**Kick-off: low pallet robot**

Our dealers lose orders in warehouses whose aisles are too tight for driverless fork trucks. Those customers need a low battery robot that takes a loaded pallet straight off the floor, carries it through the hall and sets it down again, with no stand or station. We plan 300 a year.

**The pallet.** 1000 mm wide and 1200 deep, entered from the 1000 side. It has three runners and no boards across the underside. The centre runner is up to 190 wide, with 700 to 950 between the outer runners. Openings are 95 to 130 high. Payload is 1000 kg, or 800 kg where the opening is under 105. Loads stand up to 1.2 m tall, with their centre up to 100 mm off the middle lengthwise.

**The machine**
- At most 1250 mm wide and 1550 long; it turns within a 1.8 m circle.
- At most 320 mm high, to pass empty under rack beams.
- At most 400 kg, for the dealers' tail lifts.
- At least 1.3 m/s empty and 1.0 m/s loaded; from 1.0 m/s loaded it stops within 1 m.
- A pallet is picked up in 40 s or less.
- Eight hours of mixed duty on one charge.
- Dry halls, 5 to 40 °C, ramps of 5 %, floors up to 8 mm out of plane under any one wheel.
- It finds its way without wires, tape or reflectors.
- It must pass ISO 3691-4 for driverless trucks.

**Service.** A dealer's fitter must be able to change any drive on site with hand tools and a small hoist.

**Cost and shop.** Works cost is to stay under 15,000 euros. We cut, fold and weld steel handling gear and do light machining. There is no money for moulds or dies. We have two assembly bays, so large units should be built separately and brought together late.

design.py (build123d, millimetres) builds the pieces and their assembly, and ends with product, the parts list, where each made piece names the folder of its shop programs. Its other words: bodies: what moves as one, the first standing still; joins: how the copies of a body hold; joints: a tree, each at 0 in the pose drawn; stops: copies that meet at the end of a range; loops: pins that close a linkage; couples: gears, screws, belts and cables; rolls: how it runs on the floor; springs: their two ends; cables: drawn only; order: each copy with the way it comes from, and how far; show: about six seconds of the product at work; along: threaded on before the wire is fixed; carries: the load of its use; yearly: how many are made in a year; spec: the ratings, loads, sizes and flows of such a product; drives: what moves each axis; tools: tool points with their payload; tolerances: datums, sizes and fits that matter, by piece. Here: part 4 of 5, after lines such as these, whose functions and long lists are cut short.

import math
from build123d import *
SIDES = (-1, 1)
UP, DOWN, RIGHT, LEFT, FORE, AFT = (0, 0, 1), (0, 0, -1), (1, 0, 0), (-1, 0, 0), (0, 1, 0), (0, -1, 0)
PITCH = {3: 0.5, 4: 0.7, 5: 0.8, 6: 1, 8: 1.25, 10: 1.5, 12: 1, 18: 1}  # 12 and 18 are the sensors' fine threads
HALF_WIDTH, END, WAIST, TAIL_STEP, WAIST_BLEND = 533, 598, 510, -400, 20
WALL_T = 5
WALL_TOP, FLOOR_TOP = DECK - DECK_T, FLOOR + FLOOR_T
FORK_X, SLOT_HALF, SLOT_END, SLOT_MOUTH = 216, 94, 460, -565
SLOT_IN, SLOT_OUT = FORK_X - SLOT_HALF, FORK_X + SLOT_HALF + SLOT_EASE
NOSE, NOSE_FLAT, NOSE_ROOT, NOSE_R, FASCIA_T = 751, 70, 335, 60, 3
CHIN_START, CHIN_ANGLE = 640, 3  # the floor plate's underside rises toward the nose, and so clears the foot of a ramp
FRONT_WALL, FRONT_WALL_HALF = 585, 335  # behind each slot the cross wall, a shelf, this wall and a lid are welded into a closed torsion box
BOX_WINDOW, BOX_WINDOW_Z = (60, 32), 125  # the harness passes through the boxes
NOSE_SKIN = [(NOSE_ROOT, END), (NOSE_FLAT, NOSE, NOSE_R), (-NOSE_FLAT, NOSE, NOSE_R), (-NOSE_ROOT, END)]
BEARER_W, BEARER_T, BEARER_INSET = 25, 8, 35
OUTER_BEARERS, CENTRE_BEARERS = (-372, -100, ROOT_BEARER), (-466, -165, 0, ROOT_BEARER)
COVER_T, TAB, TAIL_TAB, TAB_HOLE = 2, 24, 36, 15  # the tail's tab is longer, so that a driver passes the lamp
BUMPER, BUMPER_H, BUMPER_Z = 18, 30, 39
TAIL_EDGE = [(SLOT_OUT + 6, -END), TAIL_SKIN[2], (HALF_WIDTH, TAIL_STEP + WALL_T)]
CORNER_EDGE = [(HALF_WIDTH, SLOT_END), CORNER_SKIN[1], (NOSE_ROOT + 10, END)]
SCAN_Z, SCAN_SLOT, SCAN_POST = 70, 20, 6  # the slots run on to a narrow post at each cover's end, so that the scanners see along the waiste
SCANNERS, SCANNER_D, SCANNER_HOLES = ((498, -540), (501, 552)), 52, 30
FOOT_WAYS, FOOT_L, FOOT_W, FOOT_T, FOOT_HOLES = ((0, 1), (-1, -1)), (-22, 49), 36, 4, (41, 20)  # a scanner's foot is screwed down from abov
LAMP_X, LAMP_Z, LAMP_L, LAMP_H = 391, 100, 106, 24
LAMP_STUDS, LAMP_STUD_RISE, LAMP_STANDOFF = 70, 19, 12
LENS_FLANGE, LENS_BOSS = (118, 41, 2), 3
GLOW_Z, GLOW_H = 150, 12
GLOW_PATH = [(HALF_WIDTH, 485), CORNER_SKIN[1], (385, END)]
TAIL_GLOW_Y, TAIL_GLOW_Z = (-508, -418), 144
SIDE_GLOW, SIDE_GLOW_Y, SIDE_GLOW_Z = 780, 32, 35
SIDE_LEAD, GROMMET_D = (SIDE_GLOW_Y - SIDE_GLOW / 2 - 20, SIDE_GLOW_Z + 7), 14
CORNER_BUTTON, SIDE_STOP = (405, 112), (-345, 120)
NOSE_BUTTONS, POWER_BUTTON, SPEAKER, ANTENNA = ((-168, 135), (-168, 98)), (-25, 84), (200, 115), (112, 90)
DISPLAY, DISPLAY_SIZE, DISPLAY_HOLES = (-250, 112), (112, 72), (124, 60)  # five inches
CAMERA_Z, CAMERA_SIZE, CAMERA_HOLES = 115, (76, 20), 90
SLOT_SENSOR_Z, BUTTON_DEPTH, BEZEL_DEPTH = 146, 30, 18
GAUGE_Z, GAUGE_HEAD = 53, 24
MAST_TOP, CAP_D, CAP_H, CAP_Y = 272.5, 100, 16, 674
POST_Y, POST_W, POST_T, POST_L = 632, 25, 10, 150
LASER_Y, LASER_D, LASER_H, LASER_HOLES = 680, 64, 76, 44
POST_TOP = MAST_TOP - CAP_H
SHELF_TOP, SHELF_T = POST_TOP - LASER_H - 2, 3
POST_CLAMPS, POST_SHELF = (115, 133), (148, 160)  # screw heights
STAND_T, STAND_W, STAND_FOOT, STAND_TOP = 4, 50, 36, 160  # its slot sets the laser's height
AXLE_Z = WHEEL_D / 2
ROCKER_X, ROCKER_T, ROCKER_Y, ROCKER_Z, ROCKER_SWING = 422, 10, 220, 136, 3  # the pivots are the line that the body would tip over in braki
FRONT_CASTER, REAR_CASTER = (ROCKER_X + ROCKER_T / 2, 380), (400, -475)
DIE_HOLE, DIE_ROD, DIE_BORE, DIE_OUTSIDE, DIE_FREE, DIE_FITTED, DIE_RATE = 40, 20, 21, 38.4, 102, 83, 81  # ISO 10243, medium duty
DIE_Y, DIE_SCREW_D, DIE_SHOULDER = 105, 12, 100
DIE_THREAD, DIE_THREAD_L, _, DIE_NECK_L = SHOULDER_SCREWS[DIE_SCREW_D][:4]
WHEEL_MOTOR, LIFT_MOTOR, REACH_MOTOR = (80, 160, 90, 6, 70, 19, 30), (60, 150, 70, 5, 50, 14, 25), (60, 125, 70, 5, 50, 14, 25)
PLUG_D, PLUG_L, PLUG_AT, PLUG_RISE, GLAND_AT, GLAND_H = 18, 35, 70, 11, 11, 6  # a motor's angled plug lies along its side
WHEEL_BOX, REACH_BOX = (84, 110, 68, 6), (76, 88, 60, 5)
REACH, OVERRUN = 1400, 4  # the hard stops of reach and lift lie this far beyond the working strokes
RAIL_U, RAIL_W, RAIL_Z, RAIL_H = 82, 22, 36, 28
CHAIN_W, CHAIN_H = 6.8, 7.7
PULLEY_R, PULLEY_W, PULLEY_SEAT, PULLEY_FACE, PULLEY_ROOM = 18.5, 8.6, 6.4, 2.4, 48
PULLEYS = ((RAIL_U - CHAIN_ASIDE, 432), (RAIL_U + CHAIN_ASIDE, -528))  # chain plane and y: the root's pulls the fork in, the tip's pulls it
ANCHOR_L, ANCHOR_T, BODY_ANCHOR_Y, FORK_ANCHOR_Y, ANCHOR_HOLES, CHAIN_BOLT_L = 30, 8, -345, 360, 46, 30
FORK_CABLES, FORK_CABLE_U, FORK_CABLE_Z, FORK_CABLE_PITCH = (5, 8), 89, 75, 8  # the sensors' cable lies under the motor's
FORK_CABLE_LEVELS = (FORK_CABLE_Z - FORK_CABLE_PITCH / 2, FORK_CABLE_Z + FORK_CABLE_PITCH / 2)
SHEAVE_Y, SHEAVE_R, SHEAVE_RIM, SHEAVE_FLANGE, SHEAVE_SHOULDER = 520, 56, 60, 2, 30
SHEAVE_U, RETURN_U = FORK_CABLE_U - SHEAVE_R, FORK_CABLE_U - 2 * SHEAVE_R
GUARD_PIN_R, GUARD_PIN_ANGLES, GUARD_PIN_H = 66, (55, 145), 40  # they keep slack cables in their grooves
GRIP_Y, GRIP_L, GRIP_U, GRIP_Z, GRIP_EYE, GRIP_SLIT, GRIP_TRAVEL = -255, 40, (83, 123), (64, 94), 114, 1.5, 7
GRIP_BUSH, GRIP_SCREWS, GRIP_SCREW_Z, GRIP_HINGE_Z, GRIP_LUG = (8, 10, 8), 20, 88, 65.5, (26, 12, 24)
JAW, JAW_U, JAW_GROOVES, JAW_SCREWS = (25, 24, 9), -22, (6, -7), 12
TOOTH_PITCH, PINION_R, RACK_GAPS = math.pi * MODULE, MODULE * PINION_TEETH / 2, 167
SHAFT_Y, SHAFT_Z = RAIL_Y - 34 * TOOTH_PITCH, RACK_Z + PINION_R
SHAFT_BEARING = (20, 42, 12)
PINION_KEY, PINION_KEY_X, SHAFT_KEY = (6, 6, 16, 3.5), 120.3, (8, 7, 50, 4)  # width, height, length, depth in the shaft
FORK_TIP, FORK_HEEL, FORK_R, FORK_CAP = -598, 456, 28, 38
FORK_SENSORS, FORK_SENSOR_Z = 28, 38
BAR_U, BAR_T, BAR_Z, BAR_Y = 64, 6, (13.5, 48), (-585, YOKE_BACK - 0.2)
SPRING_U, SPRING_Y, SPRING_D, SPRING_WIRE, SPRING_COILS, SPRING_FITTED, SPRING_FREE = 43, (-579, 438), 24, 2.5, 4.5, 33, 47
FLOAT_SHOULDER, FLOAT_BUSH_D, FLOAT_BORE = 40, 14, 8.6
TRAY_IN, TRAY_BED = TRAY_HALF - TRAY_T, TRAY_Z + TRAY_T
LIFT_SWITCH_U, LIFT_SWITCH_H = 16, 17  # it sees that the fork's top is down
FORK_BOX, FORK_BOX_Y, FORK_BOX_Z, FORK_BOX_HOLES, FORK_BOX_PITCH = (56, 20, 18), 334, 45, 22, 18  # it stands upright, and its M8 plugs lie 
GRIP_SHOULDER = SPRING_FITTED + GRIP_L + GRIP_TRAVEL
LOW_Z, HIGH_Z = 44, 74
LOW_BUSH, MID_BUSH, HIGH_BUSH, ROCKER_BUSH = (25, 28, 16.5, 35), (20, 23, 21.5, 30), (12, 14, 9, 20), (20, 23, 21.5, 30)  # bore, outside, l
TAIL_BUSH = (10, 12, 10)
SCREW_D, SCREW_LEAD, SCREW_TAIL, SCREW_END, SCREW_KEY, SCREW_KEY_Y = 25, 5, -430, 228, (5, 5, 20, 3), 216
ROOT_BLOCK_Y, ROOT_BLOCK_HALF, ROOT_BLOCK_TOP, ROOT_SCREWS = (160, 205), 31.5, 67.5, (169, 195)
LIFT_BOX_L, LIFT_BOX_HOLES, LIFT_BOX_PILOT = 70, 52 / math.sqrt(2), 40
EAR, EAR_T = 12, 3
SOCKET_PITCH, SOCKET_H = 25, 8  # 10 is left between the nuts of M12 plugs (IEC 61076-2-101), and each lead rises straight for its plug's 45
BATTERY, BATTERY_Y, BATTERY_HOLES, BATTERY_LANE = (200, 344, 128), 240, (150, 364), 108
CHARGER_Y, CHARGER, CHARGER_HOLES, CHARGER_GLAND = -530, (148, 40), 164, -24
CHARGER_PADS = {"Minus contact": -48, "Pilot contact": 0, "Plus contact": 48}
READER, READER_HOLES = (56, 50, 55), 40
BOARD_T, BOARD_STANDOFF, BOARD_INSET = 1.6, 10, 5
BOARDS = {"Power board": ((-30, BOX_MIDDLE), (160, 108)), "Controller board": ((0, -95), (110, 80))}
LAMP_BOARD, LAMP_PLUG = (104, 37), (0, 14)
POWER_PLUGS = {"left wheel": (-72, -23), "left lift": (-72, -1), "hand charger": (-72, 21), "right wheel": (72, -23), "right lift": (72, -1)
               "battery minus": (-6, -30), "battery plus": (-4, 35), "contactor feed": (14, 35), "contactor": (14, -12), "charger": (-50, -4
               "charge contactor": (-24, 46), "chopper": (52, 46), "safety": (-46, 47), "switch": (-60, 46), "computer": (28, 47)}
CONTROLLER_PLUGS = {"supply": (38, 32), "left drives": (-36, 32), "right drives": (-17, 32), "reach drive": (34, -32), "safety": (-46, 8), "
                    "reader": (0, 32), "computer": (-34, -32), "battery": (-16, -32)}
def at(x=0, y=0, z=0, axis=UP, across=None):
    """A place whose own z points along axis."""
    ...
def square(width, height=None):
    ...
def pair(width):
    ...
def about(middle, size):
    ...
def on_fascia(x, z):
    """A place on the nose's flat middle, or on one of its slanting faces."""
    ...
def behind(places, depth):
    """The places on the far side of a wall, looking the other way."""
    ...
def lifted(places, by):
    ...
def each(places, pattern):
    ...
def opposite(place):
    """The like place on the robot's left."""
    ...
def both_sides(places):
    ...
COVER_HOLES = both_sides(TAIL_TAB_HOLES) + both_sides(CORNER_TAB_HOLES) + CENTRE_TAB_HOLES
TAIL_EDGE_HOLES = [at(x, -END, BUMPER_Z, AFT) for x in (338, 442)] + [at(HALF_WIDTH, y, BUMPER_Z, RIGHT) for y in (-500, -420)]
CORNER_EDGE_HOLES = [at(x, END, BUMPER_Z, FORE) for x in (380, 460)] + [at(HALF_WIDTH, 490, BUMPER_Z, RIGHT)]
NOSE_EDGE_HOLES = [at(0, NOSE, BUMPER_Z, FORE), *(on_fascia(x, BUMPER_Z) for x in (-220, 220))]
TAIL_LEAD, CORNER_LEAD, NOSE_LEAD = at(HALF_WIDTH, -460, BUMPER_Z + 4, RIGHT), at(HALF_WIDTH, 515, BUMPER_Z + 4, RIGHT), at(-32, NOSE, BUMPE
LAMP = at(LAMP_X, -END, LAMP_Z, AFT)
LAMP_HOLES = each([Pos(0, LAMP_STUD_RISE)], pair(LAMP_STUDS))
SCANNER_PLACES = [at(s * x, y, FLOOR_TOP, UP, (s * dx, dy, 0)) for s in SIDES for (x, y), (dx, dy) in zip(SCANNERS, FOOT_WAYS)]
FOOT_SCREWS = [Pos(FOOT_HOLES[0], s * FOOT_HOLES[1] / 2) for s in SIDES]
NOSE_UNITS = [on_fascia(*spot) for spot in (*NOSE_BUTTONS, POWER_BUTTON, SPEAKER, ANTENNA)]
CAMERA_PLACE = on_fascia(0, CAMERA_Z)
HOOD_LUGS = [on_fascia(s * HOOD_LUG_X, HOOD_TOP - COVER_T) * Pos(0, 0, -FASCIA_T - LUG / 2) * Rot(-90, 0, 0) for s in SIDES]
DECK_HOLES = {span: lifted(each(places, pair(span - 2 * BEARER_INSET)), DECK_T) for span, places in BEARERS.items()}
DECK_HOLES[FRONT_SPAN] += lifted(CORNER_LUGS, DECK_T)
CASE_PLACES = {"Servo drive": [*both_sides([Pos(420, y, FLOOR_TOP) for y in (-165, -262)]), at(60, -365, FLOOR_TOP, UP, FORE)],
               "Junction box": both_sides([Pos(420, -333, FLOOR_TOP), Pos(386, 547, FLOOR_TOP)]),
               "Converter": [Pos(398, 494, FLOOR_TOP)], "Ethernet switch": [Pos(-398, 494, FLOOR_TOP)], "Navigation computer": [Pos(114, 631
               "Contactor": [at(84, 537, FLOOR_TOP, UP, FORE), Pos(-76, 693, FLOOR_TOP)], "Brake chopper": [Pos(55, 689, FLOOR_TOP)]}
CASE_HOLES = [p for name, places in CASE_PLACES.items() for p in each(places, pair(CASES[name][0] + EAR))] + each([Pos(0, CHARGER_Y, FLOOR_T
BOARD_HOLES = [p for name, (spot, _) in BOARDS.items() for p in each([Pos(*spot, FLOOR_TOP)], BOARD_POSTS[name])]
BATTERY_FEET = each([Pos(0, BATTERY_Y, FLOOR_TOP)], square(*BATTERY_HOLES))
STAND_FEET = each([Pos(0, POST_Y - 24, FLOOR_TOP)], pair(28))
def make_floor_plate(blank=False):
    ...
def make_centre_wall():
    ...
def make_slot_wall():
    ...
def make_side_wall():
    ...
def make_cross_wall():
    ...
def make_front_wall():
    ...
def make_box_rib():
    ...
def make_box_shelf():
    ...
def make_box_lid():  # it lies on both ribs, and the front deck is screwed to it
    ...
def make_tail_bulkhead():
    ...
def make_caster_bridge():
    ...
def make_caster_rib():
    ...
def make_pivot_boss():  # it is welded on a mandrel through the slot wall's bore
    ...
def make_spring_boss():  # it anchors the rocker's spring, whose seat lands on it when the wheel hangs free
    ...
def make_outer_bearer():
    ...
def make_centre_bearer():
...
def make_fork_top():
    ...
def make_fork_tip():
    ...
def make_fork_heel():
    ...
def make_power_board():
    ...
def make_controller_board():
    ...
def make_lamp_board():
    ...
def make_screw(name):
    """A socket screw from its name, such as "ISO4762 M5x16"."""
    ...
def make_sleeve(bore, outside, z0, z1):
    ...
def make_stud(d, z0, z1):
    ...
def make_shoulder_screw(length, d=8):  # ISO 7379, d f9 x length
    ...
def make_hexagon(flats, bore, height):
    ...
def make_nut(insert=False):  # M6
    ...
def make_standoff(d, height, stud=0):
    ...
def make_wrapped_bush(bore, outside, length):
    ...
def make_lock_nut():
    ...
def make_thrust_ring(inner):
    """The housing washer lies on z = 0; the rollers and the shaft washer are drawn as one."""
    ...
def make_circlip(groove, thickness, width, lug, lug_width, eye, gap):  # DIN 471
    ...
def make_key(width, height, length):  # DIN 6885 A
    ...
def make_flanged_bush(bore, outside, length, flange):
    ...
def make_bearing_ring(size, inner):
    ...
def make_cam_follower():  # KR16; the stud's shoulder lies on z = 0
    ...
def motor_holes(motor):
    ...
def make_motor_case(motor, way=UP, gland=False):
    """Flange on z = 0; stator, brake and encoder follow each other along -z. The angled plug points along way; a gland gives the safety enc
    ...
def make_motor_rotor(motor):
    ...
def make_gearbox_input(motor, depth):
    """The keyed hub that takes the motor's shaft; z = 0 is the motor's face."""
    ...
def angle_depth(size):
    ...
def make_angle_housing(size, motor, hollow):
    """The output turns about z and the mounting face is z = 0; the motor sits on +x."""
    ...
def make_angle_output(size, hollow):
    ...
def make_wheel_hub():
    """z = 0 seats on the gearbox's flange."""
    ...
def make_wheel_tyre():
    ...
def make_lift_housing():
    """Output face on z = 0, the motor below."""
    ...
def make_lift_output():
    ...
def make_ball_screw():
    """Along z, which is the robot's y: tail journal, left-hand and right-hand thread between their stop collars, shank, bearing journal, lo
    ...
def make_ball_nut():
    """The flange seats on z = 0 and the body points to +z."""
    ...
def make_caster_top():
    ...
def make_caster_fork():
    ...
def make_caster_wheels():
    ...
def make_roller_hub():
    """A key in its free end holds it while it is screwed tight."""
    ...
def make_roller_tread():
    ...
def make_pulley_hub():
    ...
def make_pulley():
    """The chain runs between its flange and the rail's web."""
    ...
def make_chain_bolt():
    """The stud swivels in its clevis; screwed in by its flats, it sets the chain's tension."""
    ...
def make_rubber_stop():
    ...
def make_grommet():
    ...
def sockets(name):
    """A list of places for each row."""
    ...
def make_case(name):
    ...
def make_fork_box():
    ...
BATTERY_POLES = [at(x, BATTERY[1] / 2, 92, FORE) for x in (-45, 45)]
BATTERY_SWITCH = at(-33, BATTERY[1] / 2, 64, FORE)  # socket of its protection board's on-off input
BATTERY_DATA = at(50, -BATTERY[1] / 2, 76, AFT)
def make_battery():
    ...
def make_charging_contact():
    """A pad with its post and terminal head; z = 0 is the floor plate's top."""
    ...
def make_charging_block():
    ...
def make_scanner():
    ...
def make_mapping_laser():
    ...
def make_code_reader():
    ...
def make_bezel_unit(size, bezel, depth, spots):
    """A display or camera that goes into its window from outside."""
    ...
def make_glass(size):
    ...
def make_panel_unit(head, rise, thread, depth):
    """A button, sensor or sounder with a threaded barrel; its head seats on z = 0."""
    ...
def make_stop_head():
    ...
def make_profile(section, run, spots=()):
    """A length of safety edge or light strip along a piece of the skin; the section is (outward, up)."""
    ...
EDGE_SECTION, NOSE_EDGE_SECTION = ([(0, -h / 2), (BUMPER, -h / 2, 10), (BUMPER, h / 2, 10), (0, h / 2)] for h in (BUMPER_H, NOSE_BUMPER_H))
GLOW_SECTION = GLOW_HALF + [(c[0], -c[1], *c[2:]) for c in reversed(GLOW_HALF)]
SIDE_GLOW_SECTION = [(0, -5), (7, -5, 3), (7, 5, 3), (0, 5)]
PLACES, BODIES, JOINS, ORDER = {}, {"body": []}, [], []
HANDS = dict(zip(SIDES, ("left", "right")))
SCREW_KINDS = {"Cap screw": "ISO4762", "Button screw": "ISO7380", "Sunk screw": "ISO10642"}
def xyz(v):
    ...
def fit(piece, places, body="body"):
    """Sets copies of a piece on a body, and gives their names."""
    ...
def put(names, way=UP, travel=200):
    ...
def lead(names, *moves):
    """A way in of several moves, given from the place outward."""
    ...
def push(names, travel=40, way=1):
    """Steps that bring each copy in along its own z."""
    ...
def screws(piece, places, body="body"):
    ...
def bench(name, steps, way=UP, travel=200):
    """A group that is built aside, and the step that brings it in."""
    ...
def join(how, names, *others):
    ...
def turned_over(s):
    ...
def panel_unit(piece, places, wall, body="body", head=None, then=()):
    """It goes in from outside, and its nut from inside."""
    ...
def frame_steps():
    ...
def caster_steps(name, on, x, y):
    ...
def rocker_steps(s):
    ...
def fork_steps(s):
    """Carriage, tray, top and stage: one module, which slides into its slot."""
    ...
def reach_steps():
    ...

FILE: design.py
def electric_steps():
    steps = put(fit("Nose edge", [Pos(0, 0, BUMPER_Z)]), FORE, 40) + screws("Button screw M4x10", behind(NOSE_EDGE_HOLES, FASCIA_T))
    steps += push(fit("Slot sensor", both_sides([at(FORK_X, SLOT_END, SLOT_SENSOR_Z, AFT)])), 30)
    for gauge in fit("Fork gauge", both_sides([at(FORK_X, FRONT_WALL + WALL_T, GAUGE_Z, FORE)])):
        steps += lead([gauge], (0, 18, 0), (0, 0, 160))
    for name, places in CASE_PLACES.items():
        steps += put(fit(name, places))
    charger = Pos(0, CHARGER_Y, FLOOR_TOP)
    pads = [pad for name, x in CHARGER_PADS.items() for pad in fit(name, [charger * Pos(x, 0)])]
    steps += put(fit("Charging block", [charger]) + pads) + screws("Button screw M4x10", lifted([p for p in CASE_HOLES if p.position.Y < CHIN_START], EAR_T))
    steps += screws("Button screw M4x8", lifted([p for p in CASE_HOLES if p.position.Y > CHIN_START], EAR_T))  # they end flush with the chin
    steps += put(fit("Board standoff", BOARD_HOLES))
    for name, (spot, _) in BOARDS.items():
        steps += put(fit(name, [Pos(*spot, FLOOR_TOP + BOARD_STANDOFF)]))
    steps += screws("Button screw M3x6", lifted(BOARD_HOLES, BOARD_STANDOFF + BOARD_T))
    steps += lead(fit("Code reader", [Pos(0, 0, WALL_TOP - BEARER_T)]), (0, 60, 0), (0, 0, 100)) + screws("Sunk screw M4x16", lifted(pair(READER_HOLES), WALL_TOP))
    steps += panel_unit("Pallet sensor", [Pos(0, CENTRE_BEARERS[-1], WALL_TOP)], BEARER_T, then=[(0, -50, 0), (0, 0, 80)])
    steps += put(fit("Battery", [Pos(0, BATTERY_Y, FLOOR_TOP)])) + screws("Cap screw M6x12", lifted(BATTERY_FEET, 4))
    for k, place in enumerate(SCANNER_PLACES):
        scanner = [{"put": fit("Scanner foot", [place])}] + push(fit("Scanner", lifted([place], FOOT_T))) + screws("Sunk screw M4x12", behind(each([place], pair(SCANNER_HOLES)), 0))
        steps += bench(f"scanner {k + 1}", scanner) + screws("Button screw M4x12", lifted(each([place], FOOT_SCREWS), FOOT_T))
    for place, piece, head in zip(both_sides([at(WAIST, *SIDE_STOP, RIGHT)]), ("Charging socket", "Stop button"), (None, "Stop head")):
        steps += panel_unit(piece, [place], WALL_T, head=head, then=[(0, 40, 0), (0, 0, 80)])
    for piece, places in (("Push button", NOSE_UNITS[:3]), ("Sounder", NOSE_UNITS[3:4]), ("Antenna", NOSE_UNITS[4:])):
        steps += panel_unit(piece, places, FASCIA_T)
    for piece, place, spots in (("Display", on_fascia(*DISPLAY), square(*DISPLAY_HOLES)), ("Camera", CAMERA_PLACE, pair(CAMERA_HOLES))):
        steps += push(fit(piece, [place]) + fit(piece + " glass", [place])) + screws("Button screw M3x6", lifted(each([place], spots), 2))
    for s in SIDES:
        wall = f"Side wall-{(s + 3) // 2}"
        steps += push(join("snap", fit("Grommet", [at(s * WAIST, *SIDE_LEAD, (s, 0, 0))]), wall), 20)
        steps += put(join("glue", fit("Side light", [Pos(0, 0, SIDE_GLOW_Z) * turned_over(s)]), wall), (s, 0, 0), 40)
    laser = Pos(0, LASER_Y, SHELF_TOP)
    mast = [{"put": fit("Mast stand", [Pos()])}] + put(fit("Mast post", [Pos(0, POST_Y + POST_T / 2, 0)]), FORE, 20) + screws("Cap screw M6x12", [at(0, POST_Y - STAND_T, z, AFT) for z in POST_CLAMPS])
    mast += put(fit("Laser shelf", [Pos()]), FORE, 20) + screws("Button screw M4x10", [at(0, POST_Y + POST_T + SHELF_T, z, FORE) for z in POST_SHELF])
    mast += put(fit("Mapping laser", [laser]), UP, 100) + screws("Button screw M4x10", behind(each([laser], pair(LASER_HOLES)), SHELF_T))
    return steps + bench("mast", mast) + screws("Cap screw M6x12", lifted(STAND_FEET, STAND_T))


def cover_steps():
    def cover(piece):
        sheet = fit(piece, [Pos()])
        return sheet, [{"put": sheet}]

    steps = put(fit("Centre cover", [Pos()]))
    for s in SIDES:
        hand, own = HANDS[s].capitalize(), lambda places: places if s > 0 else [*map(opposite, places)]
        flipped, lamp = lambda z: [Pos(0, 0, z) * turned_over(s)], own([LAMP])[0]
        studs = each([lamp], LAMP_HOLES)
        sheet, tail = cover(hand + " tail cover")
        tail += push(join("press", fit("Lamp stud", behind(studs, 0)), *sheet), 15, -1) + push(fit("Lamp lens", lifted([lamp], -COVER_T)), 15, -1)
        tail += push(fit("Lamp standoff", behind(studs, COVER_T + LENS_FLANGE[2])), 15) + push(fit("Lamp board", lifted([lamp], -LAMP_DEPTH)), 15, -1) + screws("Button screw M3x6", behind(studs, LAMP_DEPTH))
        tail += put(join("glue", fit("Tail light", flipped(TAIL_GLOW_Z)), *sheet), (-s, 0, 0), 20)
        tail += put(fit("Tail edge", flipped(BUMPER_Z)), (s, -1, 0), 40) + screws("Button screw M4x10", behind(own(TAIL_EDGE_HOLES), COVER_T))
        sheet, corner = cover(hand + " corner cover")
        corner += put(join("glue", fit("Corner light", flipped(GLOW_Z)), *sheet), (-s, -1, 0), 20)
        corner += panel_unit("Push button" if s > 0 else "Stop button", [at(s * CORNER_BUTTON[0], END, CORNER_BUTTON[1], FORE)], COVER_T, head=None if s > 0 else "Stop head")
        corner += put(fit("Corner edge", flipped(BUMPER_Z)), (s, 1, 0), 40) + screws("Button screw M4x10", behind(own(CORNER_EDGE_HOLES), COVER_T))
        steps += bench(HANDS[s] + " tail cover", tail) + bench(HANDS[s] + " corner cover", corner)
    steps += screws("Button screw M4x10", lifted(COVER_HOLES, FLOOR_TOP + COVER_T))
    steps += put([name for piece in ("Left deck", "Centre deck", "Right deck", "Front deck") for name in fit(piece, [Pos()])], UP, 120)
    steps += screws("Sunk screw M5x12", [p for places in DECK_HOLES.values() for p in places])
    steps += put(fit("Hood", [Pos()]), UP, 120) + screws("Button screw M5x10", lifted(HOOD_LUGS, COVER_T))
    return steps + put(fit("Mast cap", [Pos(0, CAP_Y, POST_TOP)]), UP, 40) + screws("Sunk screw M4x25", each([Pos(0, POST_Y + POST_T / 2, MAST_TOP)], pair(13)))


REACH_TURN = math.degrees(REACH / 2 / PINION_R)
LAMP_DEPTH = COVER_T + LENS_FLANGE[2] + LAMP_STANDOFF + BOARD_T
STEPS = frame_steps()
for side in SIDES:
    STEPS += caster_steps(HANDS[side] + " rear", "body", side * REAR_CASTER[0], REAR_CASTER[1]) + rocker_steps(side) + fork_steps(side)
STEPS += reach_steps() + electric_steps() + cover_steps()


def copies(piece, part):
    return [place * part for place in PLACES[piece]]


# ---- Harness ----
BEND = 3.2  # radius, in diameters
LOWER, UPPER = about(BOX_WINDOW_Z, 16)  # power leads pass through the boxes under the signal leads
POWER, MOTOR, CONTROL, DATA, SAFE = (colour + " rubber" for colour in ("red", "orange", "violet", "green", "yellow"))


def cable(d, *corners, finish="black rubber"):
    """Straight runs and bends through corners, each (x, y, z) on the body, (x, y, z, moving body) or (x, y, z, moving body, radius)."""
    points, bodies = [Vector(*c[:3]) for c in corners], [(*c, "body")[3] for c in corners]
    runs = [b - a for a, b in zip(points, points[1:])]
    backs = [0, *[(c[4] if len(c) > 4 else BEND * d) * math.tan(math.radians(a.get_angle(b)) / 2) for c, a, b in zip(corners[1:], runs, runs[1:])], 0]
    room = [0.998 * run.length / max(run.length, a + b) for run, a, b in zip(runs, backs, backs[1:])]
    through = [[bodies[0], xyz(points[0]), xyz(runs[0].normalized())]]
    for k, (a, b) in enumerate(zip(runs, runs[1:]), 1):
        back = backs[k] * min(room[k - 1], room[k])
        through += [[bodies[k], xyz(points[k] + way * run.normalized() * back), xyz(run.normalized())] for way, run in ((-1, a), (1, b))]
    return {"d": d, "finish": finish, "through": through + [[bodies[-1], xyz(points[-1]), xyz(runs[-1].normalized())]]}


def socket(name, column, z, copy=-1, row=0):
    """A socket of a case, and the corner above it."""
    top = (CASE_PLACES[name][copy] * sockets(name)[row][column] * Pos(0, 0, SOCKET_H)).position
    return [(top.X, top.Y, z), tuple(top)]


def plug(board, name, z):
    (x, y), (dx, dy) = BOARDS[board][0], (POWER_PLUGS if board == "Power board" else CONTROLLER_PLUGS)[name]
    return [(x + dx, y + dy, z), (x + dx, y + dy, FLOOR_TOP + BOARD_STANDOFF + BOARD_T)]


def handed(s, corners):
    """Corners on the robot's right, or their like on its left."""
    return [(s * c[0], *c[1:]) for c in corners]


def lift_drive(s, column, z):
    return handed(s, socket("Servo drive", column, z, 3))


def tail_box(s, column, row, z):
    return handed(s, socket("Junction box", column, z, 2, row))


def safety(column, row, z):
    return socket("Safety controller", column, z, row=row)


def past_battery(s, z, x, window_z=None):
    """Forward beside the battery at z, and through the cross wall's middle window at x."""
    return handed(s, [(BATTERY_LANE, 10, z), (BATTERY_LANE, 416, window_z or z), (x, 450, window_z or z)])


def tail_of(place, depth, more=25):
    return [tuple((place * Pos(0, 0, -d)).position) for d in (depth, depth + more)]

def fork_cables(s):
    """What moves with one fork: its two travelling cables, the leads on board, and the chains."""
    grip, stage, carriage, tray = (HANDS[s] + name for name in (" cable grip", " stage", " carriage", " float"))
    own = lambda *corners: handed(s, [(FORK_X + c[0], *c[1:]) for c in corners])
    on = lambda body, *corners: own(*[(*c, body) for c in corners])
    plug_y, plug_u, apex = ROOT_BLOCK_Y[1] + LIFT_BOX_L + PLUG_AT + PLUG_L, -LIFT_MOTOR[0] / 2 - PLUG_RISE, SHEAVE_Y + SHEAVE_R
    (low, high), aside, box_u, box_y = FORK_CABLE_LEVELS, BAR_U + 4, TRAY_IN - FORK_BOX[2] / 2, FORK_BOX_Y + FORK_BOX[1] / 2 + SOCKET_H
    into_box = lambda k, y: on(tray, *[(box_u, end, FORK_BOX_Z + k * FORK_BOX_PITCH) for end in (y, box_y)])
    loop = lambda y, z: own((FORK_CABLE_U, y, z, grip), *[(u, apex, z, stage, SHEAVE_R) for u in (FORK_CABLE_U, RETURN_U)], (RETURN_U, SHEAVE_Y - 32, z, tray))
    jaws = lambda k, y: on(tray, *[(JAW_U + JAW_GROOVES[k], end, FORK_CABLE_Z) for end in (FORK_HEEL, y)])
    cables = [
        cable(FORK_CABLES[0], *tail_box(s, 0, 1, 118)[::-1], *own((140, -350, 118), (140, -350, low)), *loop(GRIP_Y - 48, low), *jaws(0, 424), *on(tray, (-16, 406, 78), (12, 402, 80)), *into_box(1, 404), finish=DATA),
        cable(FORK_CABLES[1], *lift_drive(s, 0, 143)[::-1], *own((134, -330, 143), (134, -330, high)), *loop(GRIP_Y - 36, high), *jaws(1, 408.5),
              *on(tray, (plug_u, plug_y + 17.5, LOW_Z), (plug_u, plug_y, LOW_Z)), finish=MOTOR),
        cable(3, *on(carriage, (20, -590, FORK_SENSOR_Z), (28, -593.6, 44), (56, -592, 44), (65, -589, 51), (aside, -580, 51), (aside, 400, 51)), *on(tray, (aside, 421, 68), (49, 421, 70)), *into_box(-1, 421)),
        cable(3, *on(carriage, *[(u, -588, FORK_SENSOR_Z) for u in about(0, FORK_SENSORS - 10)])),
        cable(3, *on(tray, (LIFT_SWITCH_U, SPRING_Y[1] - 7.5, 79), (LIFT_SWITCH_U, 420, 79), (box_u, 414, 79)), *into_box(0, 414)),
    ]
    for (u, y), way in zip(PULLEYS, (1, -1)):
        end, turn, high, low = way * (ANCHOR_L / 2 + CHAIN_BOLT_L), y + way * PULLEY_R, RAIL_Z + PULLEY_R, RAIL_Z - PULLEY_R
        cables.append(cable(CHAIN_W, *own((u, BODY_ANCHOR_Y + end, high), *[(u, turn, z, stage, PULLEY_R) for z in (high, low)], (u, FORK_ANCHOR_Y + end, low, carriage)), finish="blackened steel"))
    return cables


def side_cables(s):
    hand, pick = HANDS[s], lambda left, right: left if s < 0 else right
    rocker, own = hand + " rocker", lambda *corners: handed(s, corners)
    wheel, lift = lambda column, z: own(*socket("Servo drive", column, z, 2)), lambda column, z: lift_drive(s, column, z)
    tail, front = lambda *spot: tail_box(s, *spot), lambda column, row, z: own(*socket("Junction box", column, z, row=row))
    motor_x, motor_top, plug_y, gland_y = ROCKER_X - WHEEL_BOX[0] / 2, AXLE_Z + WHEEL_MOTOR[0] / 2, WHEEL_BOX[1] + PLUG_AT - PLUG_L, WHEEL_BOX[1] + WHEEL_MOTOR[1] - GLAND_AT
    (tail_x, tail_y), (corner_x, corner_y), scanner_top, lane = *SCANNERS, SCAN_Z + 22, SLOT_OUT + 13
    forward = lambda z, x, y, high: own((lane, -20, z), (lane, 270, z), (x, 420, high), (x, y, high))  # under the rocker's tube, and through the cross wall
    wheel_plug, lift_plug, hand_plug = (plug("Power board", name, LOWER) for name in (hand + " wheel", hand + " lift", "hand charger"))
    button, side_unit = (CORNER_BUTTON[0], END - BUTTON_DEPTH, CORNER_BUTTON[1]), (WAIST - BUTTON_DEPTH, SIDE_STOP[0])
    cables = [
        cable(8, *wheel(2, 143)[::-1], *own((motor_x, 50, 143, rocker), *[(motor_x, y, motor_top + PLUG_RISE, rocker) for y in (120, plug_y)]), finish=MOTOR),
        cable(8, *wheel(1, 143)[::-1], *own((380, -110, 143), (340, -70, 95)), *forward(95, 339, wheel_plug[0][1], LOWER), *wheel_plug, finish=POWER),
        cable(8, *lift(1, 143)[::-1], *own((360, -215, 143), (340, -140, 85)), *forward(85, 351, lift_plug[0][1], LOWER), *lift_plug, finish=POWER),
        cable(6, *wheel(0, 137)[::-1], *own((lane + 8, -110, 137)), *forward(113, 337, 502, UPPER), *own((88, 502, UPPER)), *past_battery(s, UPPER, 88)[::-1],
              *plug("Controller board", hand + " drives", UPPER), finish=CONTROL),
        cable(6, *wheel(3, 137)[::-1], *lift(3, 137), finish=CONTROL),
        cable(5, *own(*[(motor_x, gland_y, z, rocker) for z in (motor_top + GLAND_H, 145)], (356, 420, UPPER + 3), (356, 511, UPPER + 3)), (pick(-72, -36), 511, UPPER + 3),
              *safety(pick(4, 5), 2, UPPER + 3), finish=DATA),
        cable(6, *tail(1, 1, 126)[::-1], *own((lane, -250, 126)), *forward(105, 367, 480, UPPER), *front(1, 0, UPPER), finish=SAFE),
        cable(6, *front(0, 1, UPPER)[::-1], *own((325, 535, UPPER)), (pick(-84, -42), 535, UPPER), *safety(pick(4, 5), 0, UPPER - 6), finish=SAFE),
        cable(5, *own((tail_x, tail_y, scanner_top), (tail_x, tail_y, 118), (486, -380, 118)), *tail(2, 0, 118)),
        cable(4, *own((LAMP_X, LAMP_DEPTH - END, LAMP_Z + LAMP_PLUG[1]), (LAMP_X, -540, 114), (473, -540, 114), (473, -386, 114)), *tail(1, 0, 114)),
        cable(4, *own(*tail_of(TAIL_LEAD, 0, 48), (485, -460, 126), (473, -388, 126)), *tail(0, 0, 126)),
        cable(3, *own((HALF_WIDTH - 5, -430, TAIL_GLOW_Z), (484, -430, 138), (484, -384, 138), (470, -325, 138)), *tail(2, 1, 138)),
        cable(3, *own((WAIST + 4, -358, 37), (WAIST + 4, -380, 42), (492, -380, 42), (492, -316, 42), (492, -316, 112)), *tail(3, 1, 112)),
        cable(4, *own((*side_unit, SIDE_STOP[1] - 5)), *tail(3, 0, SIDE_STOP[1] - 5)),  # the stop button, or the hand charger's pilot
        cable(5, *own((corner_x, corner_y, scanner_top), (corner_x, corner_y, 120)), *front(3, 1, 120)),
        cable(4, *own(*tail_of(CORNER_LEAD, 0, 55), (478, 515, 114)), *front(3, 0, 114)),
        cable(3, *own((HALF_WIDTH - 5, 505, GLOW_Z), (470, 505, GLOW_Z)), *front(2, 1, GLOW_Z)),
        cable(4, *own((FORK_X, SLOT_END + 22, SLOT_SENSOR_Z), (FORK_X, 549, SLOT_SENSOR_Z), (280, 549, BOX_WINDOW_Z), (352, 549, BOX_WINDOW_Z)), *front(1, 1, BOX_WINDOW_Z)),
        cable(4, *own((FORK_X, FRONT_WALL + WALL_T + GAUGE_HEAD, GAUGE_Z), (FORK_X, 634, GAUGE_Z), (FORK_X, 604, pick(130, 150))), *pick([], [(-120, 596, 150)]), *safety(pick(0, 1), 0, pick(130, 150))),
    ]
    if s < 0:
        return cables + [cable(4, *own(button), *front(2, 0, button[2] + 2)),
                         cable(7, *own((*side_unit, SIDE_STOP[1] + 3), (420, SIDE_STOP[0], 153), (lane - 3, -310, 153), (lane - 3, -260, 105), (lane - 3, -170, 95)), *forward(72, 363, hand_plug[0][1], LOWER), *hand_plug, finish=POWER)]
    return cables + [cable(4, button, (400, 520, BOX_WINDOW_Z), (340, 520, UPPER), (78, 520, UPPER), *past_battery(s, BOX_WINDOW_Z, 78)[::-1], *plug("Controller board", "towing", BOX_WINDOW_Z))]


def middle_cables():
    power, control = lambda *a: plug("Power board", *a), lambda *a: plug("Controller board", *a)
    drive, computer = lambda column, z: socket("Servo drive", column, z), lambda column, row, z: socket("Navigation computer", column, z, row=row)
    main, charge, switch = lambda k, z: socket("Contactor", k, z, 0), lambda k, z: socket("Contactor", k, z), lambda k, z: socket("Ethernet switch", k, z)
    battery, units = Pos(0, BATTERY_Y, FLOOR_TOP), [tail_of(place, BUTTON_DEPTH, 16) for place in NOSE_UNITS]
    poles, on_off = [tail_of(battery * pole, -12, -25) for pole in BATTERY_POLES], tail_of(battery * BATTERY_SWITCH, -SOCKET_H)[0]
    plug_y, plug_z = SHAFT_Y - REACH_BOX[1] - PLUG_AT + PLUG_L, SHAFT_Z + REACH_MOTOR[0] / 2 + PLUG_RISE
    heavy = lambda *corners: cable(8, *corners, finish=POWER)
    from_charger = lambda x, z, low, high: [(x, CHARGER_Y, z), (x, CHARGER_Y, high - 20), (-BATTERY_LANE, -470, high - 20), (-BATTERY_LANE, -380, low), (-BATTERY_LANE, -120, low), *past_battery(-1, high, 88)]
    return [
        cable(8, poles[0][0], *power("battery minus", 120)),
        heavy(*poles[1], (20, 490, 150), *power("battery plus", 150)),
        heavy(*power("contactor feed", 124)[::-1], *main(2, 124)),
        heavy(*main(0, 124)[::-1], *power("contactor", 124)),
        cable(5, *main(1, 126)[::-1], (-20, 542, 126), (-62, 550, 126), *safety(4, 1, 126)),
        heavy(*from_charger(CHARGER_GLAND, FLOOR_TOP + 15, 36, 94), *power("charger", 94)),
        cable(4, *from_charger(CHARGER_PADS["Pilot contact"], FLOOR_TOP + 8, 46, 104), (-70, 560, 120), (-88, 618, 120), *safety(2, 1, 120)),
        *[cable(5, *[(x + 3.6 * s, y, z) for x, y, z in power("charge contactor", level)[::-1]], (-64, 610, level), (-64, 670, level), *charge(1 + s, 114), finish=POWER) for s, level in zip(SIDES, (118, 111))],
        cable(4, *charge(1, 124)[::-1], *safety(2, 2, 124)),
        heavy(*power("chopper", 104)[::-1], (42, 604, 104), *socket("Brake chopper", 0, 156)),
        heavy(*drive(2, 143)[::-1], (86, -300, 143), (86, -180, 143), *past_battery(1, 112, 60, 108), *power("reach", 108)),
        cable(8, *drive(0, 143)[::-1], (20, plug_y + 50, 143), (REACH_BOX_MIDDLE, plug_y + 50, plug_z), (REACH_BOX_MIDDLE, plug_y, plug_z), finish=MOTOR),
        cable(6, *drive(3, 137)[::-1], *control("reach drive", 137), finish=CONTROL),
        cable(6, *control("supply", 90)[::-1], *past_battery(1, 90, 30), *power("controller", 90)),
        cable(5, *control("safety", 124)[::-1], *past_battery(-1, 124, 70), (-58, 520, 124), (-58, 580, 134), *safety(5, 1, 134), finish=SAFE),
        cable(5, *control("computer", 101)[::-1], *past_battery(1, 101, 50, 97), (62, 560, 97), (62, 610, 136), *computer(0, 1, 136), finish=DATA),
        cable(5, (0, -READER[1] / 2, 115), *control("reader", 115)),
        cable(4, *tail_of(battery * BATTERY_DATA, -SOCKET_H, -60), *control("battery", FLOOR_TOP + BATTERY_DATA.position.Z)),
        cable(4, (0, CENTRE_BEARERS[-1], WALL_TOP - 22), (0, CENTRE_BEARERS[-1], 120), (-58, 540, 118), (-90, 586, 118), (-96, 632, 128), *safety(3, 2, 128)),
        heavy(*socket("Converter", 0, 146)[::-1], (362, 528, 146), (334, 542, LOWER), *power("converter", LOWER)),
        cable(5, *switch(2, 126)[::-1], (-340, 517, 126), (-112, 517, 126), *power("switch", 126)),
        cable(5, *switch(1, 143)[::-1], (-350, 519, 143), (-325, 519, UPPER), (-110, 519, UPPER), (-80, 519, 145), (40, 530, 145), *computer(0, 0, UPPER), finish=DATA),
        cable(5, *switch(0, 143)[::-1], (-360, 527, 143), (-325, 527, UPPER), (-60, 527, UPPER), *safety(3, 1, UPPER), finish=DATA),
        cable(5, *power("safety", 124)[::-1], *safety(3, 0, 124)),
        cable(5, *power("computer", 118)[::-1], (70, 576, 118), *computer(1, 0, 146)),
        cable(5, (0, LASER_Y, SHELF_TOP - 12), (0, LASER_Y, 148), *computer(2, 1, 148), finish=DATA),
        cable(5, *tail_of(CAMERA_PLACE, BEZEL_DEPTH), (80, 700, 134), *computer(1, 1, 134), finish=DATA),
        cable(4, *units[4], (130, 676, 132), *computer(3, 1, 132)),
        cable(4, *units[3], *computer(3, 0, 154)),
        cable(5, *tail_of(on_fascia(DISPLAY[0] + 35, 130), BEZEL_DEPTH, 16), (-170, 616, 158), (100, 616, 158), *computer(2, 0, 158)),
        cable(4, *units[0], *safety(2, 0, NOSE_BUTTONS[0][1])),
        cable(4, *units[1], (*units[1][1][:2], 126), *safety(1, 1, 126)),
        cable(4, *units[2], (-30, 670, 88), (-30, 585, 88), (-24, 560, 88), (-24, 495, on_off[2]), (on_off[0], 472, on_off[2]), on_off),
        cable(4, *tail_of(NOSE_LEAD, 0, 24), (-70, 724, 60), (-90, 716, 146), (-176, 660, 156), *safety(0, 1, 156)),
    ]


CABLES = [one for side in SIDES for one in fork_cables(side) + side_cables(side)] + middle_cables()


if __name__ == "__main__":
    assembly = Compound(children=[
        *copies("Floor plate", make_floor_plate()),  # Floor plate
        *copies("Cross wall", make_cross_wall()),  # Cross wall
        *copies("Front wall", make_front_wall()),  # Front wall
        *copies("Centre wall", make_centre_wall()),  # Centre wall
        *copies("Slot wall", make_slot_wall()),  # Slot wall
        *copies("Side wall", make_side_wall()),  # Side wall
        *copies("Box rib", make_box_rib()),  # Box rib
        *copies("Nose fascia", make_nose_fascia()),  # Nose fascia
        *copies("Tail bulkhead", make_tail_bulkhead()),  # Tail bulkhead
        *copies("Caster bridge", make_caster_bridge()),  # Caster bridge
        *copies("Caster rib", make_caster_rib()),  # Caster rib
        *copies("Pivot boss", make_pivot_boss()),  # Pivot boss
        *copies("Spring boss", make_spring_boss()),  # Spring boss
        *copies("Outer bearer", make_outer_bearer()),  # Outer bearer
        *copies("Centre bearer", make_centre_bearer()),  # Centre bearer
        *copies("Box lid", make_box_lid()),  # Box lid
        *copies("Box shelf", make_box_shelf()),  # Box shelf
        *copies("Grip lug", make_grip_lug()),  # Grip lug
        *copies("Deck lug", make_deck_lug()),  # Deck lug
        *copies("Guide strip", make_guide_strip()),  # Guide strip
        *copies("Hook strip", make_hook_strip()),  # Hook strip
        *copies("Sunk screw M4x12", make_screw("ISO10642 M4x12")),  # Sunk screw M4x12
        *copies("Rubber stop", make_rubber_stop()),  # Rubber stop
        *copies("Caster top", make_caster_top()),  # Caster top
        *copies("Caster fork", make_caster_fork()),  # Caster fork
        *copies("Caster wheels", make_caster_wheels()),  # Caster wheels
        *copies("Cap screw M8x20", make_screw("ISO4762 M8x20")),  # Cap screw M8x20
        *copies("Rocker plate", make_rocker_plate()),  # Rocker plate
        *copies("Rocker tube", make_rocker_tube()),  # Rocker tube
        *copies("Caster plate", make_caster_plate()),  # Caster plate
        *copies("Spring seat", make_spring_seat()),  # Spring seat
        *copies("Rocker bush", make_flanged_bush(*ROCKER_BUSH)),  # Rocker bush
        *copies("Wheel gearbox output", make_angle_output(WHEEL_BOX, False)),  # Wheel gearbox output
        *copies("Wheel gearbox", make_angle_housing(WHEEL_BOX, WHEEL_MOTOR, False)),  # Wheel gearbox
        *copies("Wheel gearbox input", make_gearbox_input(WHEEL_MOTOR, angle_depth(WHEEL_BOX))),  # Wheel gearbox input
        *copies("Wheel motor", make_motor_case(WHEEL_MOTOR, gland=True)),  # Wheel motor
        *copies("Wheel rotor", make_motor_rotor(WHEEL_MOTOR)),  # Wheel rotor
        *copies("Cap screw M6x20", make_screw("ISO4762 M6x20")),  # Cap screw M6x20
        *copies("Wheel hub", make_wheel_hub()),  # Wheel hub
        *copies("Wheel tyre", make_wheel_tyre()),  # Wheel tyre
        *copies("Rocker pin", make_rocker_pin()),  # Rocker pin
        *copies("Keeper", make_keeper()),  # Keeper
        *copies("Button screw M5x8", make_screw("ISO7380 M5x8")),  # Button screw M5x8
        *copies("Rocker spring", make_sleeve(DIE_BORE, DIE_OUTSIDE, 0, DIE_FITTED)),  # Rocker spring
        *copies("Spring cap", make_spring_cap()),  # Spring cap
        *copies("Spring screw", make_shoulder_screw(DIE_SHOULDER, DIE_SCREW_D)),  # Spring screw
        *copies("Carriage tie", make_carriage_tie()),  # Carriage tie
        *copies("Carriage bar", make_carriage_bar()),  # Carriage bar
        *copies("Fork anchor", make_fork_anchor()),  # Fork anchor
        *copies("Fork nose", make_fork_nose()),  # Fork nose
        *copies("Fork sensor", make_panel_unit(15, 2, 12, 22)),  # Fork sensor
        *copies("Sensor nut", make_hexagon(15, 12, 2.5)),  # Sensor nut
        *copies("Button screw M4x10", make_screw("ISO7380 M4x10")),  # Button screw M4x10
        *copies("Float spring", make_float_spring()),  # Float spring
        *copies("Float screw", make_shoulder_screw(FLOAT_SHOULDER)),  # Float screw
        *copies("Tray", make_tray()),  # Tray
        *copies("Tray side", make_tray_side()),  # Tray side
        *copies("Spring bar", make_spring_bar()),  # Spring bar
        *copies("Float bush", make_float_bush()),  # Float bush
        *copies("Roller hub", make_roller_hub()),  # Roller hub
        *copies("Roller", make_roller_tread()),  # Roller
        *copies("Low screw M8x20", make_screw("Low M8x20")),  # Low screw M8x20
        *copies("Ball screw", make_ball_screw()),  # Ball screw
        *copies("Ball nut", make_ball_nut()),  # Ball nut
        *copies("Crosshead", make_crosshead()),  # Crosshead
        *copies("Cap screw M6x60", make_screw("ISO4762 M6x60")),  # Cap screw M6x60
        *copies("Flange nut", make_nut(insert=True)),  # Flange nut
        *copies("Thrust collar", make_thrust_collar()),  # Thrust collar
        *copies("Thrust bearing inner", make_thrust_ring(True)),  # Thrust bearing inner
        *copies("Thrust bearing outer", make_thrust_ring(False)),  # Thrust bearing outer
        *copies("Root block", make_root_block()),  # Root block
        *copies("Lock nut", make_lock_nut()),  # Lock nut
        *copies("Screw key", make_key(*SCREW_KEY[:3])),  # Screw key
        *copies("Lift gearbox output", make_lift_output()),  # Lift gearbox output
        *copies("Lift gearbox", make_lift_housing()),  # Lift gearbox
        *copies("Lift gearbox input", make_gearbox_input(LIFT_MOTOR, LIFT_BOX_L - 38)),  # Lift gearbox input
        *copies("Cap screw M5x55", make_screw("ISO4762 M5x55")),  # Cap screw M5x55
        *copies("Lift motor", make_motor_case(LIFT_MOTOR, DOWN)),  # Lift motor
        *copies("Lift rotor", make_motor_rotor(LIFT_MOTOR)),  # Lift rotor
        *copies("Cap screw M5x20", make_screw("ISO4762 M5x20")),  # Cap screw M5x20
        *copies("Roller post", make_roller_post()),  # Roller post
        *copies("Tail bush", make_wrapped_bush(*TAIL_BUSH)),  # Tail bush
        *copies("Roller rod", make_stud(8, -50, 0)),  # Roller rod
        *copies("Inner arm", make_inner_arm()),  # Inner arm
        *copies("Low bush", make_flanged_bush(*LOW_BUSH)),  # Low bush
        *copies("Centre pin", make_centre_pin()),  # Centre pin
        *copies("Arm boss", make_arm_boss()),  # Arm boss
        *copies("Low boss", make_low_boss()),  # Low boss
        *copies("High bush", make_flanged_bush(*HIGH_BUSH)),  # High bush
        *copies("Inner tie", make_inner_tie()),  # Inner tie
        *copies("Sunk screw M5x20", make_screw("ISO10642 M5x20")),  # Sunk screw M5x20
        *copies("Outer arm", make_outer_arm()),  # Outer arm
        *copies("Mid bush", make_flanged_bush(*MID_BUSH)),  # Mid bush
        *copies("Cam follower", make_cam_follower()),  # Cam follower
        *copies("Follower nut", make_nut()),  # Follower nut
        *copies("Outer tie", make_outer_tie()),  # Outer tie
        *copies("Tip block", make_tip_block()),  # Tip block
        *copies("Sunk screw M5x16", make_screw("ISO10642 M5x16")),  # Sunk screw M5x16
        *copies("Pivot pin", make_pivot_pin()),  # Pivot pin
        *copies("Fork junction box", make_fork_box()),  # Fork junction box
        *copies("Lift switch", make_panel_unit(15, LIFT_SWITCH_H, 12, 16)),  # Lift switch
        *copies("Top axle", make_top_axle()),  # Top axle
        *copies("Axle spacer", make_axle_spacer()),  # Axle spacer
        *copies("Top rib", make_top_rib()),  # Top rib
        *copies("Fork top", make_fork_top()),  # Fork top
        *copies("Fork tip", make_fork_tip()),  # Fork tip
        *copies("Fork heel", make_fork_heel()),  # Fork heel
        *copies("Yoke", make_yoke()),  # Yoke
        *copies("Rack rail", make_rack_rail()),  # Rack rail
        *copies("Cap screw M4x6", make_screw("ISO4762 M4x6")),  # Cap screw M4x6
        *copies("Chain rail", make_chain_rail()),  # Chain rail
        *copies("Pulley hub", make_pulley_hub()),  # Pulley hub
        *copies("Pulley", make_pulley()),  # Pulley
        *copies("Sunk screw M6x12", make_screw("ISO10642 M6x12")),  # Sunk screw M6x12
        *copies("Cable sheave", make_cable_sheave()),  # Cable sheave
        *copies("Sheave screw", make_shoulder_screw(SHEAVE_SHOULDER)),  # Sheave screw
        *copies("Guard pin", make_standoff(5, GUARD_PIN_H, 8)),  # Guard pin
        *copies("Cable grip", make_cable_grip()),  # Cable grip
        *copies("Grip bush", make_wrapped_bush(*GRIP_BUSH)),  # Grip bush
        *copies("Cable jaw", make_cable_jaw()),  # Cable jaw
        *copies("Grip screw", make_shoulder_screw(GRIP_SHOULDER)),  # Grip screw
        *copies("Chain bolt", make_chain_bolt()),  # Chain bolt
        *copies("Body anchor", make_body_anchor()),  # Body anchor
        *copies("Cap screw M4x12", make_screw("ISO4762 M4x12")),  # Cap screw M4x12
        *copies("Cross shaft", make_cross_shaft()),  # Cross shaft
        *copies("Reach gearbox output", make_angle_output(REACH_BOX, True)),  # Reach gearbox output
        *copies("Shaft key", make_key(*SHAFT_KEY[:3])),  # Shaft key

        *copies("Reach gearbox", make_angle_housing(REACH_BOX, REACH_MOTOR, True)),  # Reach gearbox
        *copies("Reach gearbox input", make_gearbox_input(REACH_MOTOR, angle_depth(REACH_BOX))),  # Reach gearbox input
        *copies("Reach motor", make_motor_case(REACH_MOTOR)),  # Reach motor
        *copies("Reach rotor", make_motor_rotor(REACH_MOTOR)),  # Reach rotor
        *copies("Torque bracket", make_torque_bracket()),  # Torque bracket
        *copies("Cap screw M5x16", make_screw("ISO4762 M5x16")),  # Cap screw M5x16
        *copies("Bearing plate", make_bearing_plate()),  # Bearing plate
        *copies("Loose plate", make_loose_plate()),  # Loose plate
        *copies("Pinion", make_pinion()),  # Pinion
        *copies("Shaft bearing outer", make_bearing_ring(SHAFT_BEARING, False)),  # Shaft bearing outer
        *copies("Shaft bearing inner", make_bearing_ring(SHAFT_BEARING, True)),  # Shaft bearing inner
        *copies("Pinion key", make_key(*PINION_KEY[:3])),  # Pinion key
        *copies("Shaft clip", make_circlip(19, 1.2, 2.6, 4, 4, 2, 3.6)),  # Shaft clip
        *copies("Pinion guard", make_pinion_guard()),  # Pinion guard
        *copies("Sunk screw M5x25", make_screw("ISO10642 M5x25")),  # Sunk screw M5x25
        *copies("Cap screw M6x12", make_screw("ISO4762 M6x12")),  # Cap screw M6x12
        *copies("Nose edge", make_profile(NOSE_EDGE_SECTION, NOSE_SKIN, NOSE_EDGE_HOLES)),  # Nose edge
        *copies("Button screw M5x10", make_screw("ISO7380 M5x10")),  # Button screw M5x10
        *copies("Servo drive", make_case("Servo drive")),  # Servo drive
        *copies("Junction box", make_case("Junction box")),  # Junction box
        *copies("Converter", make_case("Converter")),  # Converter
        *copies("Ethernet switch", make_case("Ethernet switch")),  # Ethernet switch
        *copies("Navigation computer", make_case("Navigation computer")),  # Navigation computer
        *copies("Safety controller", make_case("Safety controller")),  # Safety controller
        *copies("Contactor", make_case("Contactor")),  # Contactor
        *copies("Brake chopper", make_case("Brake chopper")),  # Brake chopper
        *copies("Button screw M4x8", make_screw("ISO7380 M4x8")),  # Button screw M4x8
        *copies("Charging block", make_charging_block()),  # Charging block
        *copies("Minus contact", make_charging_contact()),  # Minus contact
        *copies("Pilot contact", make_charging_contact()),  # Pilot contact
        *copies("Plus contact", make_charging_contact()),  # Plus contact
        *copies("Board standoff", make_standoff(3, BOARD_STANDOFF, 6)),  # Board standoff
        *copies("Power board", make_power_board()),  # Power board
        *copies("Controller board", make_controller_board()),  # Controller board
        *copies("Button screw M3x6", make_screw("ISO7380 M3x6")),  # Button screw M3x6
        *copies("Code reader", make_code_reader()),  # Code reader
        *copies("Sunk screw M4x16", make_screw("ISO10642 M4x16")),  # Sunk screw M4x16
        *copies("Pallet sensor", make_panel_unit(15, 2, 12, 22)),  # Pallet sensor
        *copies("Slot sensor", make_panel_unit(15, 2, 12, 22)),  # Slot sensor
        *copies("Fork gauge", make_panel_unit(21, GAUGE_HEAD, 18, 16)),  # Fork gauge
        *copies("Battery", make_battery()),  # Battery
        *copies("Scanner", make_scanner()),  # Scanner
        *copies("Scanner foot", make_scanner_foot()),  # Scanner foot
        *copies("Charging socket", make_panel_unit(29, 2.5, 22, BUTTON_DEPTH)),  # Charging socket
        *copies("Panel nut", make_hexagon(26, 22, 2.5)),  # Panel nut
        *copies("Stop button", make_panel_unit(29, 6, 22, BUTTON_DEPTH)),  # Stop button
        *copies("Stop head", make_stop_head()),  # Stop head
        *copies("Push button", make_panel_unit(25, 2.5, 22, BUTTON_DEPTH)),  # Push button
        *copies("Sounder", make_panel_unit(34, 5, 22, BUTTON_DEPTH)),  # Sounder
        *copies("Antenna", make_panel_unit(30, 10, 22, BUTTON_DEPTH)),  # Antenna
        *copies("Display", make_bezel_unit(DISPLAY_SIZE, (134, 80), BEZEL_DEPTH, square(*DISPLAY_HOLES))),  # Display
        *copies("Display glass", make_glass(DISPLAY_SIZE)),  # Display glass
        *copies("Camera", make_bezel_unit(CAMERA_SIZE, (100, 26), BEZEL_DEPTH, pair(CAMERA_HOLES))),  # Camera
        *copies("Camera glass", make_glass(CAMERA_SIZE)),  # Camera glass
        *copies("Grommet", make_grommet()),  # Grommet
        *copies("Side light", make_profile(SIDE_GLOW_SECTION, [(WAIST, y) for y in about(SIDE_GLOW_Y, SIDE_GLOW)])),  # Side light
        *copies("Mast stand", make_mast_stand()),  # Mast stand
        *copies("Mast post", make_mast_post()),  # Mast post
        *copies("Laser shelf", make_laser_shelf()),  # Laser shelf
        *copies("Mapping laser", make_mapping_laser()),  # Mapping laser
        *copies("Centre cover", make_centre_cover()),  # Centre cover
        *copies("Left tail cover", make_left_tail_cover()),  # Left tail cover
        *copies("Lamp stud", make_stud(3, 0, 10)),  # Lamp stud
        *copies("Lamp lens", make_lamp_lens()),  # Lamp lens
        *copies("Lamp standoff", make_standoff(3, LAMP_STANDOFF)),  # Lamp standoff
        *copies("Lamp board", make_lamp_board()),  # Lamp board
        *copies("Tail edge", make_profile(EDGE_SECTION, TAIL_EDGE, TAIL_EDGE_HOLES)),  # Tail edge
        *copies("Left corner cover", make_left_corner_cover()),  # Left corner cover
        *copies("Corner light", make_profile(GLOW_SECTION, GLOW_PATH)),  # Corner light
        *copies("Tail light", make_profile(GLOW_SECTION, [(HALF_WIDTH, y) for y in TAIL_GLOW_Y])),  # Tail light
        *copies("Corner edge", make_profile(EDGE_SECTION, CORNER_EDGE, CORNER_EDGE_HOLES)),  # Corner edge
        *copies("Right tail cover", make_right_tail_cover()),  # Right tail cover
        *copies("Right corner cover", make_right_corner_cover()),  # Right corner cover
        *copies("Button screw M4x12", make_screw("ISO7380 M4x12")),  # Button screw M4x12
        *copies("Left deck", make_left_deck()),  # Left deck
        *copies("Centre deck", make_centre_deck()),  # Centre deck
        *copies("Right deck", make_right_deck()),  # Right deck
        *copies("Front deck", make_front_deck()),  # Front deck
        *copies("Sunk screw M5x12", make_screw("ISO10642 M5x12")),  # Sunk screw M5x12
        *copies("Hood", make_hood()),  # Hood
        *copies("Mast cap", make_mast_cap()),  # Mast cap
        *copies("Sunk screw M4x25", make_screw("ISO10642 M4x25")),  # Sunk screw M4x25
    ])


def thread(place, d, depth, pitch=None, male=False):
    return {"male": male, "d": d, "pitch": pitch or PITCH[d], "from": xyz(place), "to": xyz(place * Pos(0, 0, -depth))}


def tapped(places, d, depth):
    return [thread(place, d, depth) for place in places]


def made(material, finish, *names):
    return {name: {"folder": name.lower().replace(" ", "_"), "material": material, "finish": finish} for name in names}


def bought(name, grams, finish="steel", threads=None, material="steel", **more):
    return {"bought": name, "grams": grams, "finish": finish, "material": material, **({"threads": threads} if threads else {}), **more}


def servo(kind, name, grams):
    return {kind + " motor": bought(name, grams[0], "black paint", material="aluminium"), kind + " rotor": bought(name, grams[1])}


def gearbox(kind, name, grams, threads, output_threads=None):
    return {kind + " gearbox": bought(name, grams[0], "aluminium", threads), kind + " gearbox output": bought(name, grams[1], threads=output_threads), kind + " gearbox input": bought(name, grams[2])}


def angle_threads(size, motor):
    return tapped(square(size[2]), size[3], 13) + tapped(each([at(size[1], 0, -size[0] / 2, RIGHT)], motor_holes(motor)), motor[3], 14)


def edge(length, spots, grams, height=BUMPER_H):
    return bought(f"safety edge {height} x {BUMPER}, {length} long, two-wire with 8k2, on an aluminium rail with M4 nuts", grams, BLACK, tapped(behind([Pos(0, 0, -BUMPER_Z) * p for p in spots], 0), 4, 10), "aluminium")


def barrel(name, grams, finish, d):
    return bought(name, grams, finish, [thread(Pos(), d, 14, 1, True)], "brass")


BLUE, GREY, PALE, BLACK, ZINC = "#4a7fb0 paint", "#6a7877 paint", "#b4bebc paint", "#17191b paint", "zinc steel"
S235, S355, C45, DC01 = "mild steel S235", "structural steel S355", "steel C45", "steel DC01"
CASTER, CHAIN_PULLEY = "twin-wheel swivel caster 65, polyurethane, 92 high, top plate tapped M8, 400 kg", "leaf chain pulley for AL322, 39 x 8.6, hardened, on a needle bearing"
LOAD_ROLLER = "load roller 50 x 20, cast polyamide, ball bearings, M8 hub with a hexagon socket, 150 kg"
SCREW_SET = "ball screw 25 x 5, right-hand and left-hand, ends machined, with stop collars and two flanged six-circuit nuts with wipers, 22 kN dynamic, 55 kN static"
THRUST = "cylindrical roller thrust bearing 81104, 20 x 35 x 10, 25 kN dynamic, 53 kN static"
WHEEL, STOP, CHARGING = "drive wheel 150 x 50, polyurethane 93 A on steel, 600 kg", "emergency stop button 22 mm, two opening contacts 24 V 3 A", "charging contact block, two poles 60 V 30 A and a pilot contact"
SCREEN, EYE = "touch display 5 inch, 24 V 3 W, with bezel", "stereo depth camera, 24 V 3 W, with bezel"
PIECES = {
    **made(S235, BLUE, "Floor plate", "Centre wall", "Slot wall", "Side wall"), **made(S355, BLUE, "Cross wall"),
    **made(S235, BLUE, "Front wall", "Box rib", "Tail bulkhead", "Caster bridge", "Caster rib", "Pivot boss", "Spring boss",
           "Outer bearer", "Centre bearer", "Box lid", "Box shelf", "Grip lug", "Deck lug", "Nose fascia", "Left deck", "Centre deck", "Right deck", "Front deck"),
    **made(DC01, BLUE, "Hood"), **made(DC01, GREY, "Centre cover", "Left tail cover", "Right tail cover", "Fork nose"), **made(DC01, BLACK, "Left corner cover", "Right corner cover"),
    **made("aluminium 6061-T6", BLUE, "Mast post", "Mast cap", "Pinion guard"), **made(S235, PALE, "Fork tip", "Fork heel"),
    **made(S355, PALE, "Fork top"),  # the cold-forming grade S355MC, which bends at one thickness
    **made(S355, "blackened steel", "Tray", "Spring bar"), **made("wear steel 450 HB", "blackened steel", "Tray side"), **made("aluminium 6061-T6", "aluminium", "Cable grip", "Cable jaw"),
    **made(S235, BLACK, "Rocker plate", "Rocker tube", "Caster plate", "Spring seat"),
    **made(S235, ZINC, "Scanner foot", "Mast stand", "Laser shelf", "Keeper", "Spring cap", "Torque bracket", "Yoke", "Body anchor", "Carriage bar", "Carriage tie", "Fork anchor", "Axle spacer"),
    **made(S235, "blackened steel", "Bearing plate", "Loose plate", "Root block", "Tip block", "Roller post", "Inner tie", "Outer tie"),
    **made(S355, "blackened steel", "Inner arm", "Outer arm", "Arm boss", "Low boss"),
    **made(C45, ZINC, "Rack rail", "Chain rail"), **made(C45, "blackened steel", "Cross shaft", "Pinion", "Rocker pin", "Top rib", "Thrust collar"),
    **made("alloy steel 42CrMo4", "blackened steel", "Crosshead", "Pivot pin", "Centre pin", "Top axle"),
    **made("phosphor bronze", "bronze", "Guide strip", "Hook strip"), **made("acetal (POM)", "white plastic", "Cable sheave"), **made("acrylic", "#d8f0ff plastic", "Lamp lens"),
    **made("brass C360", "brass", "Float bush"), **made("spring steel", "blackened steel", "Float spring"), **made("FR4", "green plastic", *BOARDS, "Lamp board"),
    # Screws, studs, followers and chain bolts are set with medium thread lock, but for those at the acrylic lenses
    **{name: {"bought": f"{SCREW_KINDS[name.rsplit(' ', 1)[0]]} {name.split()[-1]}"} for name in PLACES if name.rsplit(" ", 1)[0] in SCREW_KINDS},
    "Follower nut": {"bought": "ISO4032 M6"}, "Flange nut": {"bought": "ISO7040 M6"}, "Lamp stud": {"bought": "STUD M3x10"}, "Roller rod": {"bought": "ROD M8x50"},
    "Shaft bearing inner": {"bought": "BEARING 6004"}, "Shaft bearing outer": {"bought": "BEARING 6004"},
    "Low screw M8x20": bought("ultra-low head socket screw M8 x 20, 10.9", 9, threads=[thread(Pos(), 8, 20, male=True)]),
    **{name: bought(f"shoulder screw 8 x {length}, M6, ISO 7379, 12.9", grams, "blackened steel", [thread(Pos(0, 0, -2.6), 6, 8.4, male=True)])
       for name, length, grams in (("Float screw", FLOAT_SHOULDER, 23), ("Sheave screw", SHEAVE_SHOULDER, 19), ("Grip screw", GRIP_SHOULDER, 39))},
    "Spring screw": bought(f"shoulder screw {DIE_SCREW_D} x {DIE_SHOULDER}, M{DIE_THREAD}, ISO 7379, 12.9", 111, "blackened steel",
                           [thread(Pos(0, 0, -DIE_NECK_L), DIE_THREAD, DIE_THREAD_L - DIE_NECK_L, male=True)]),
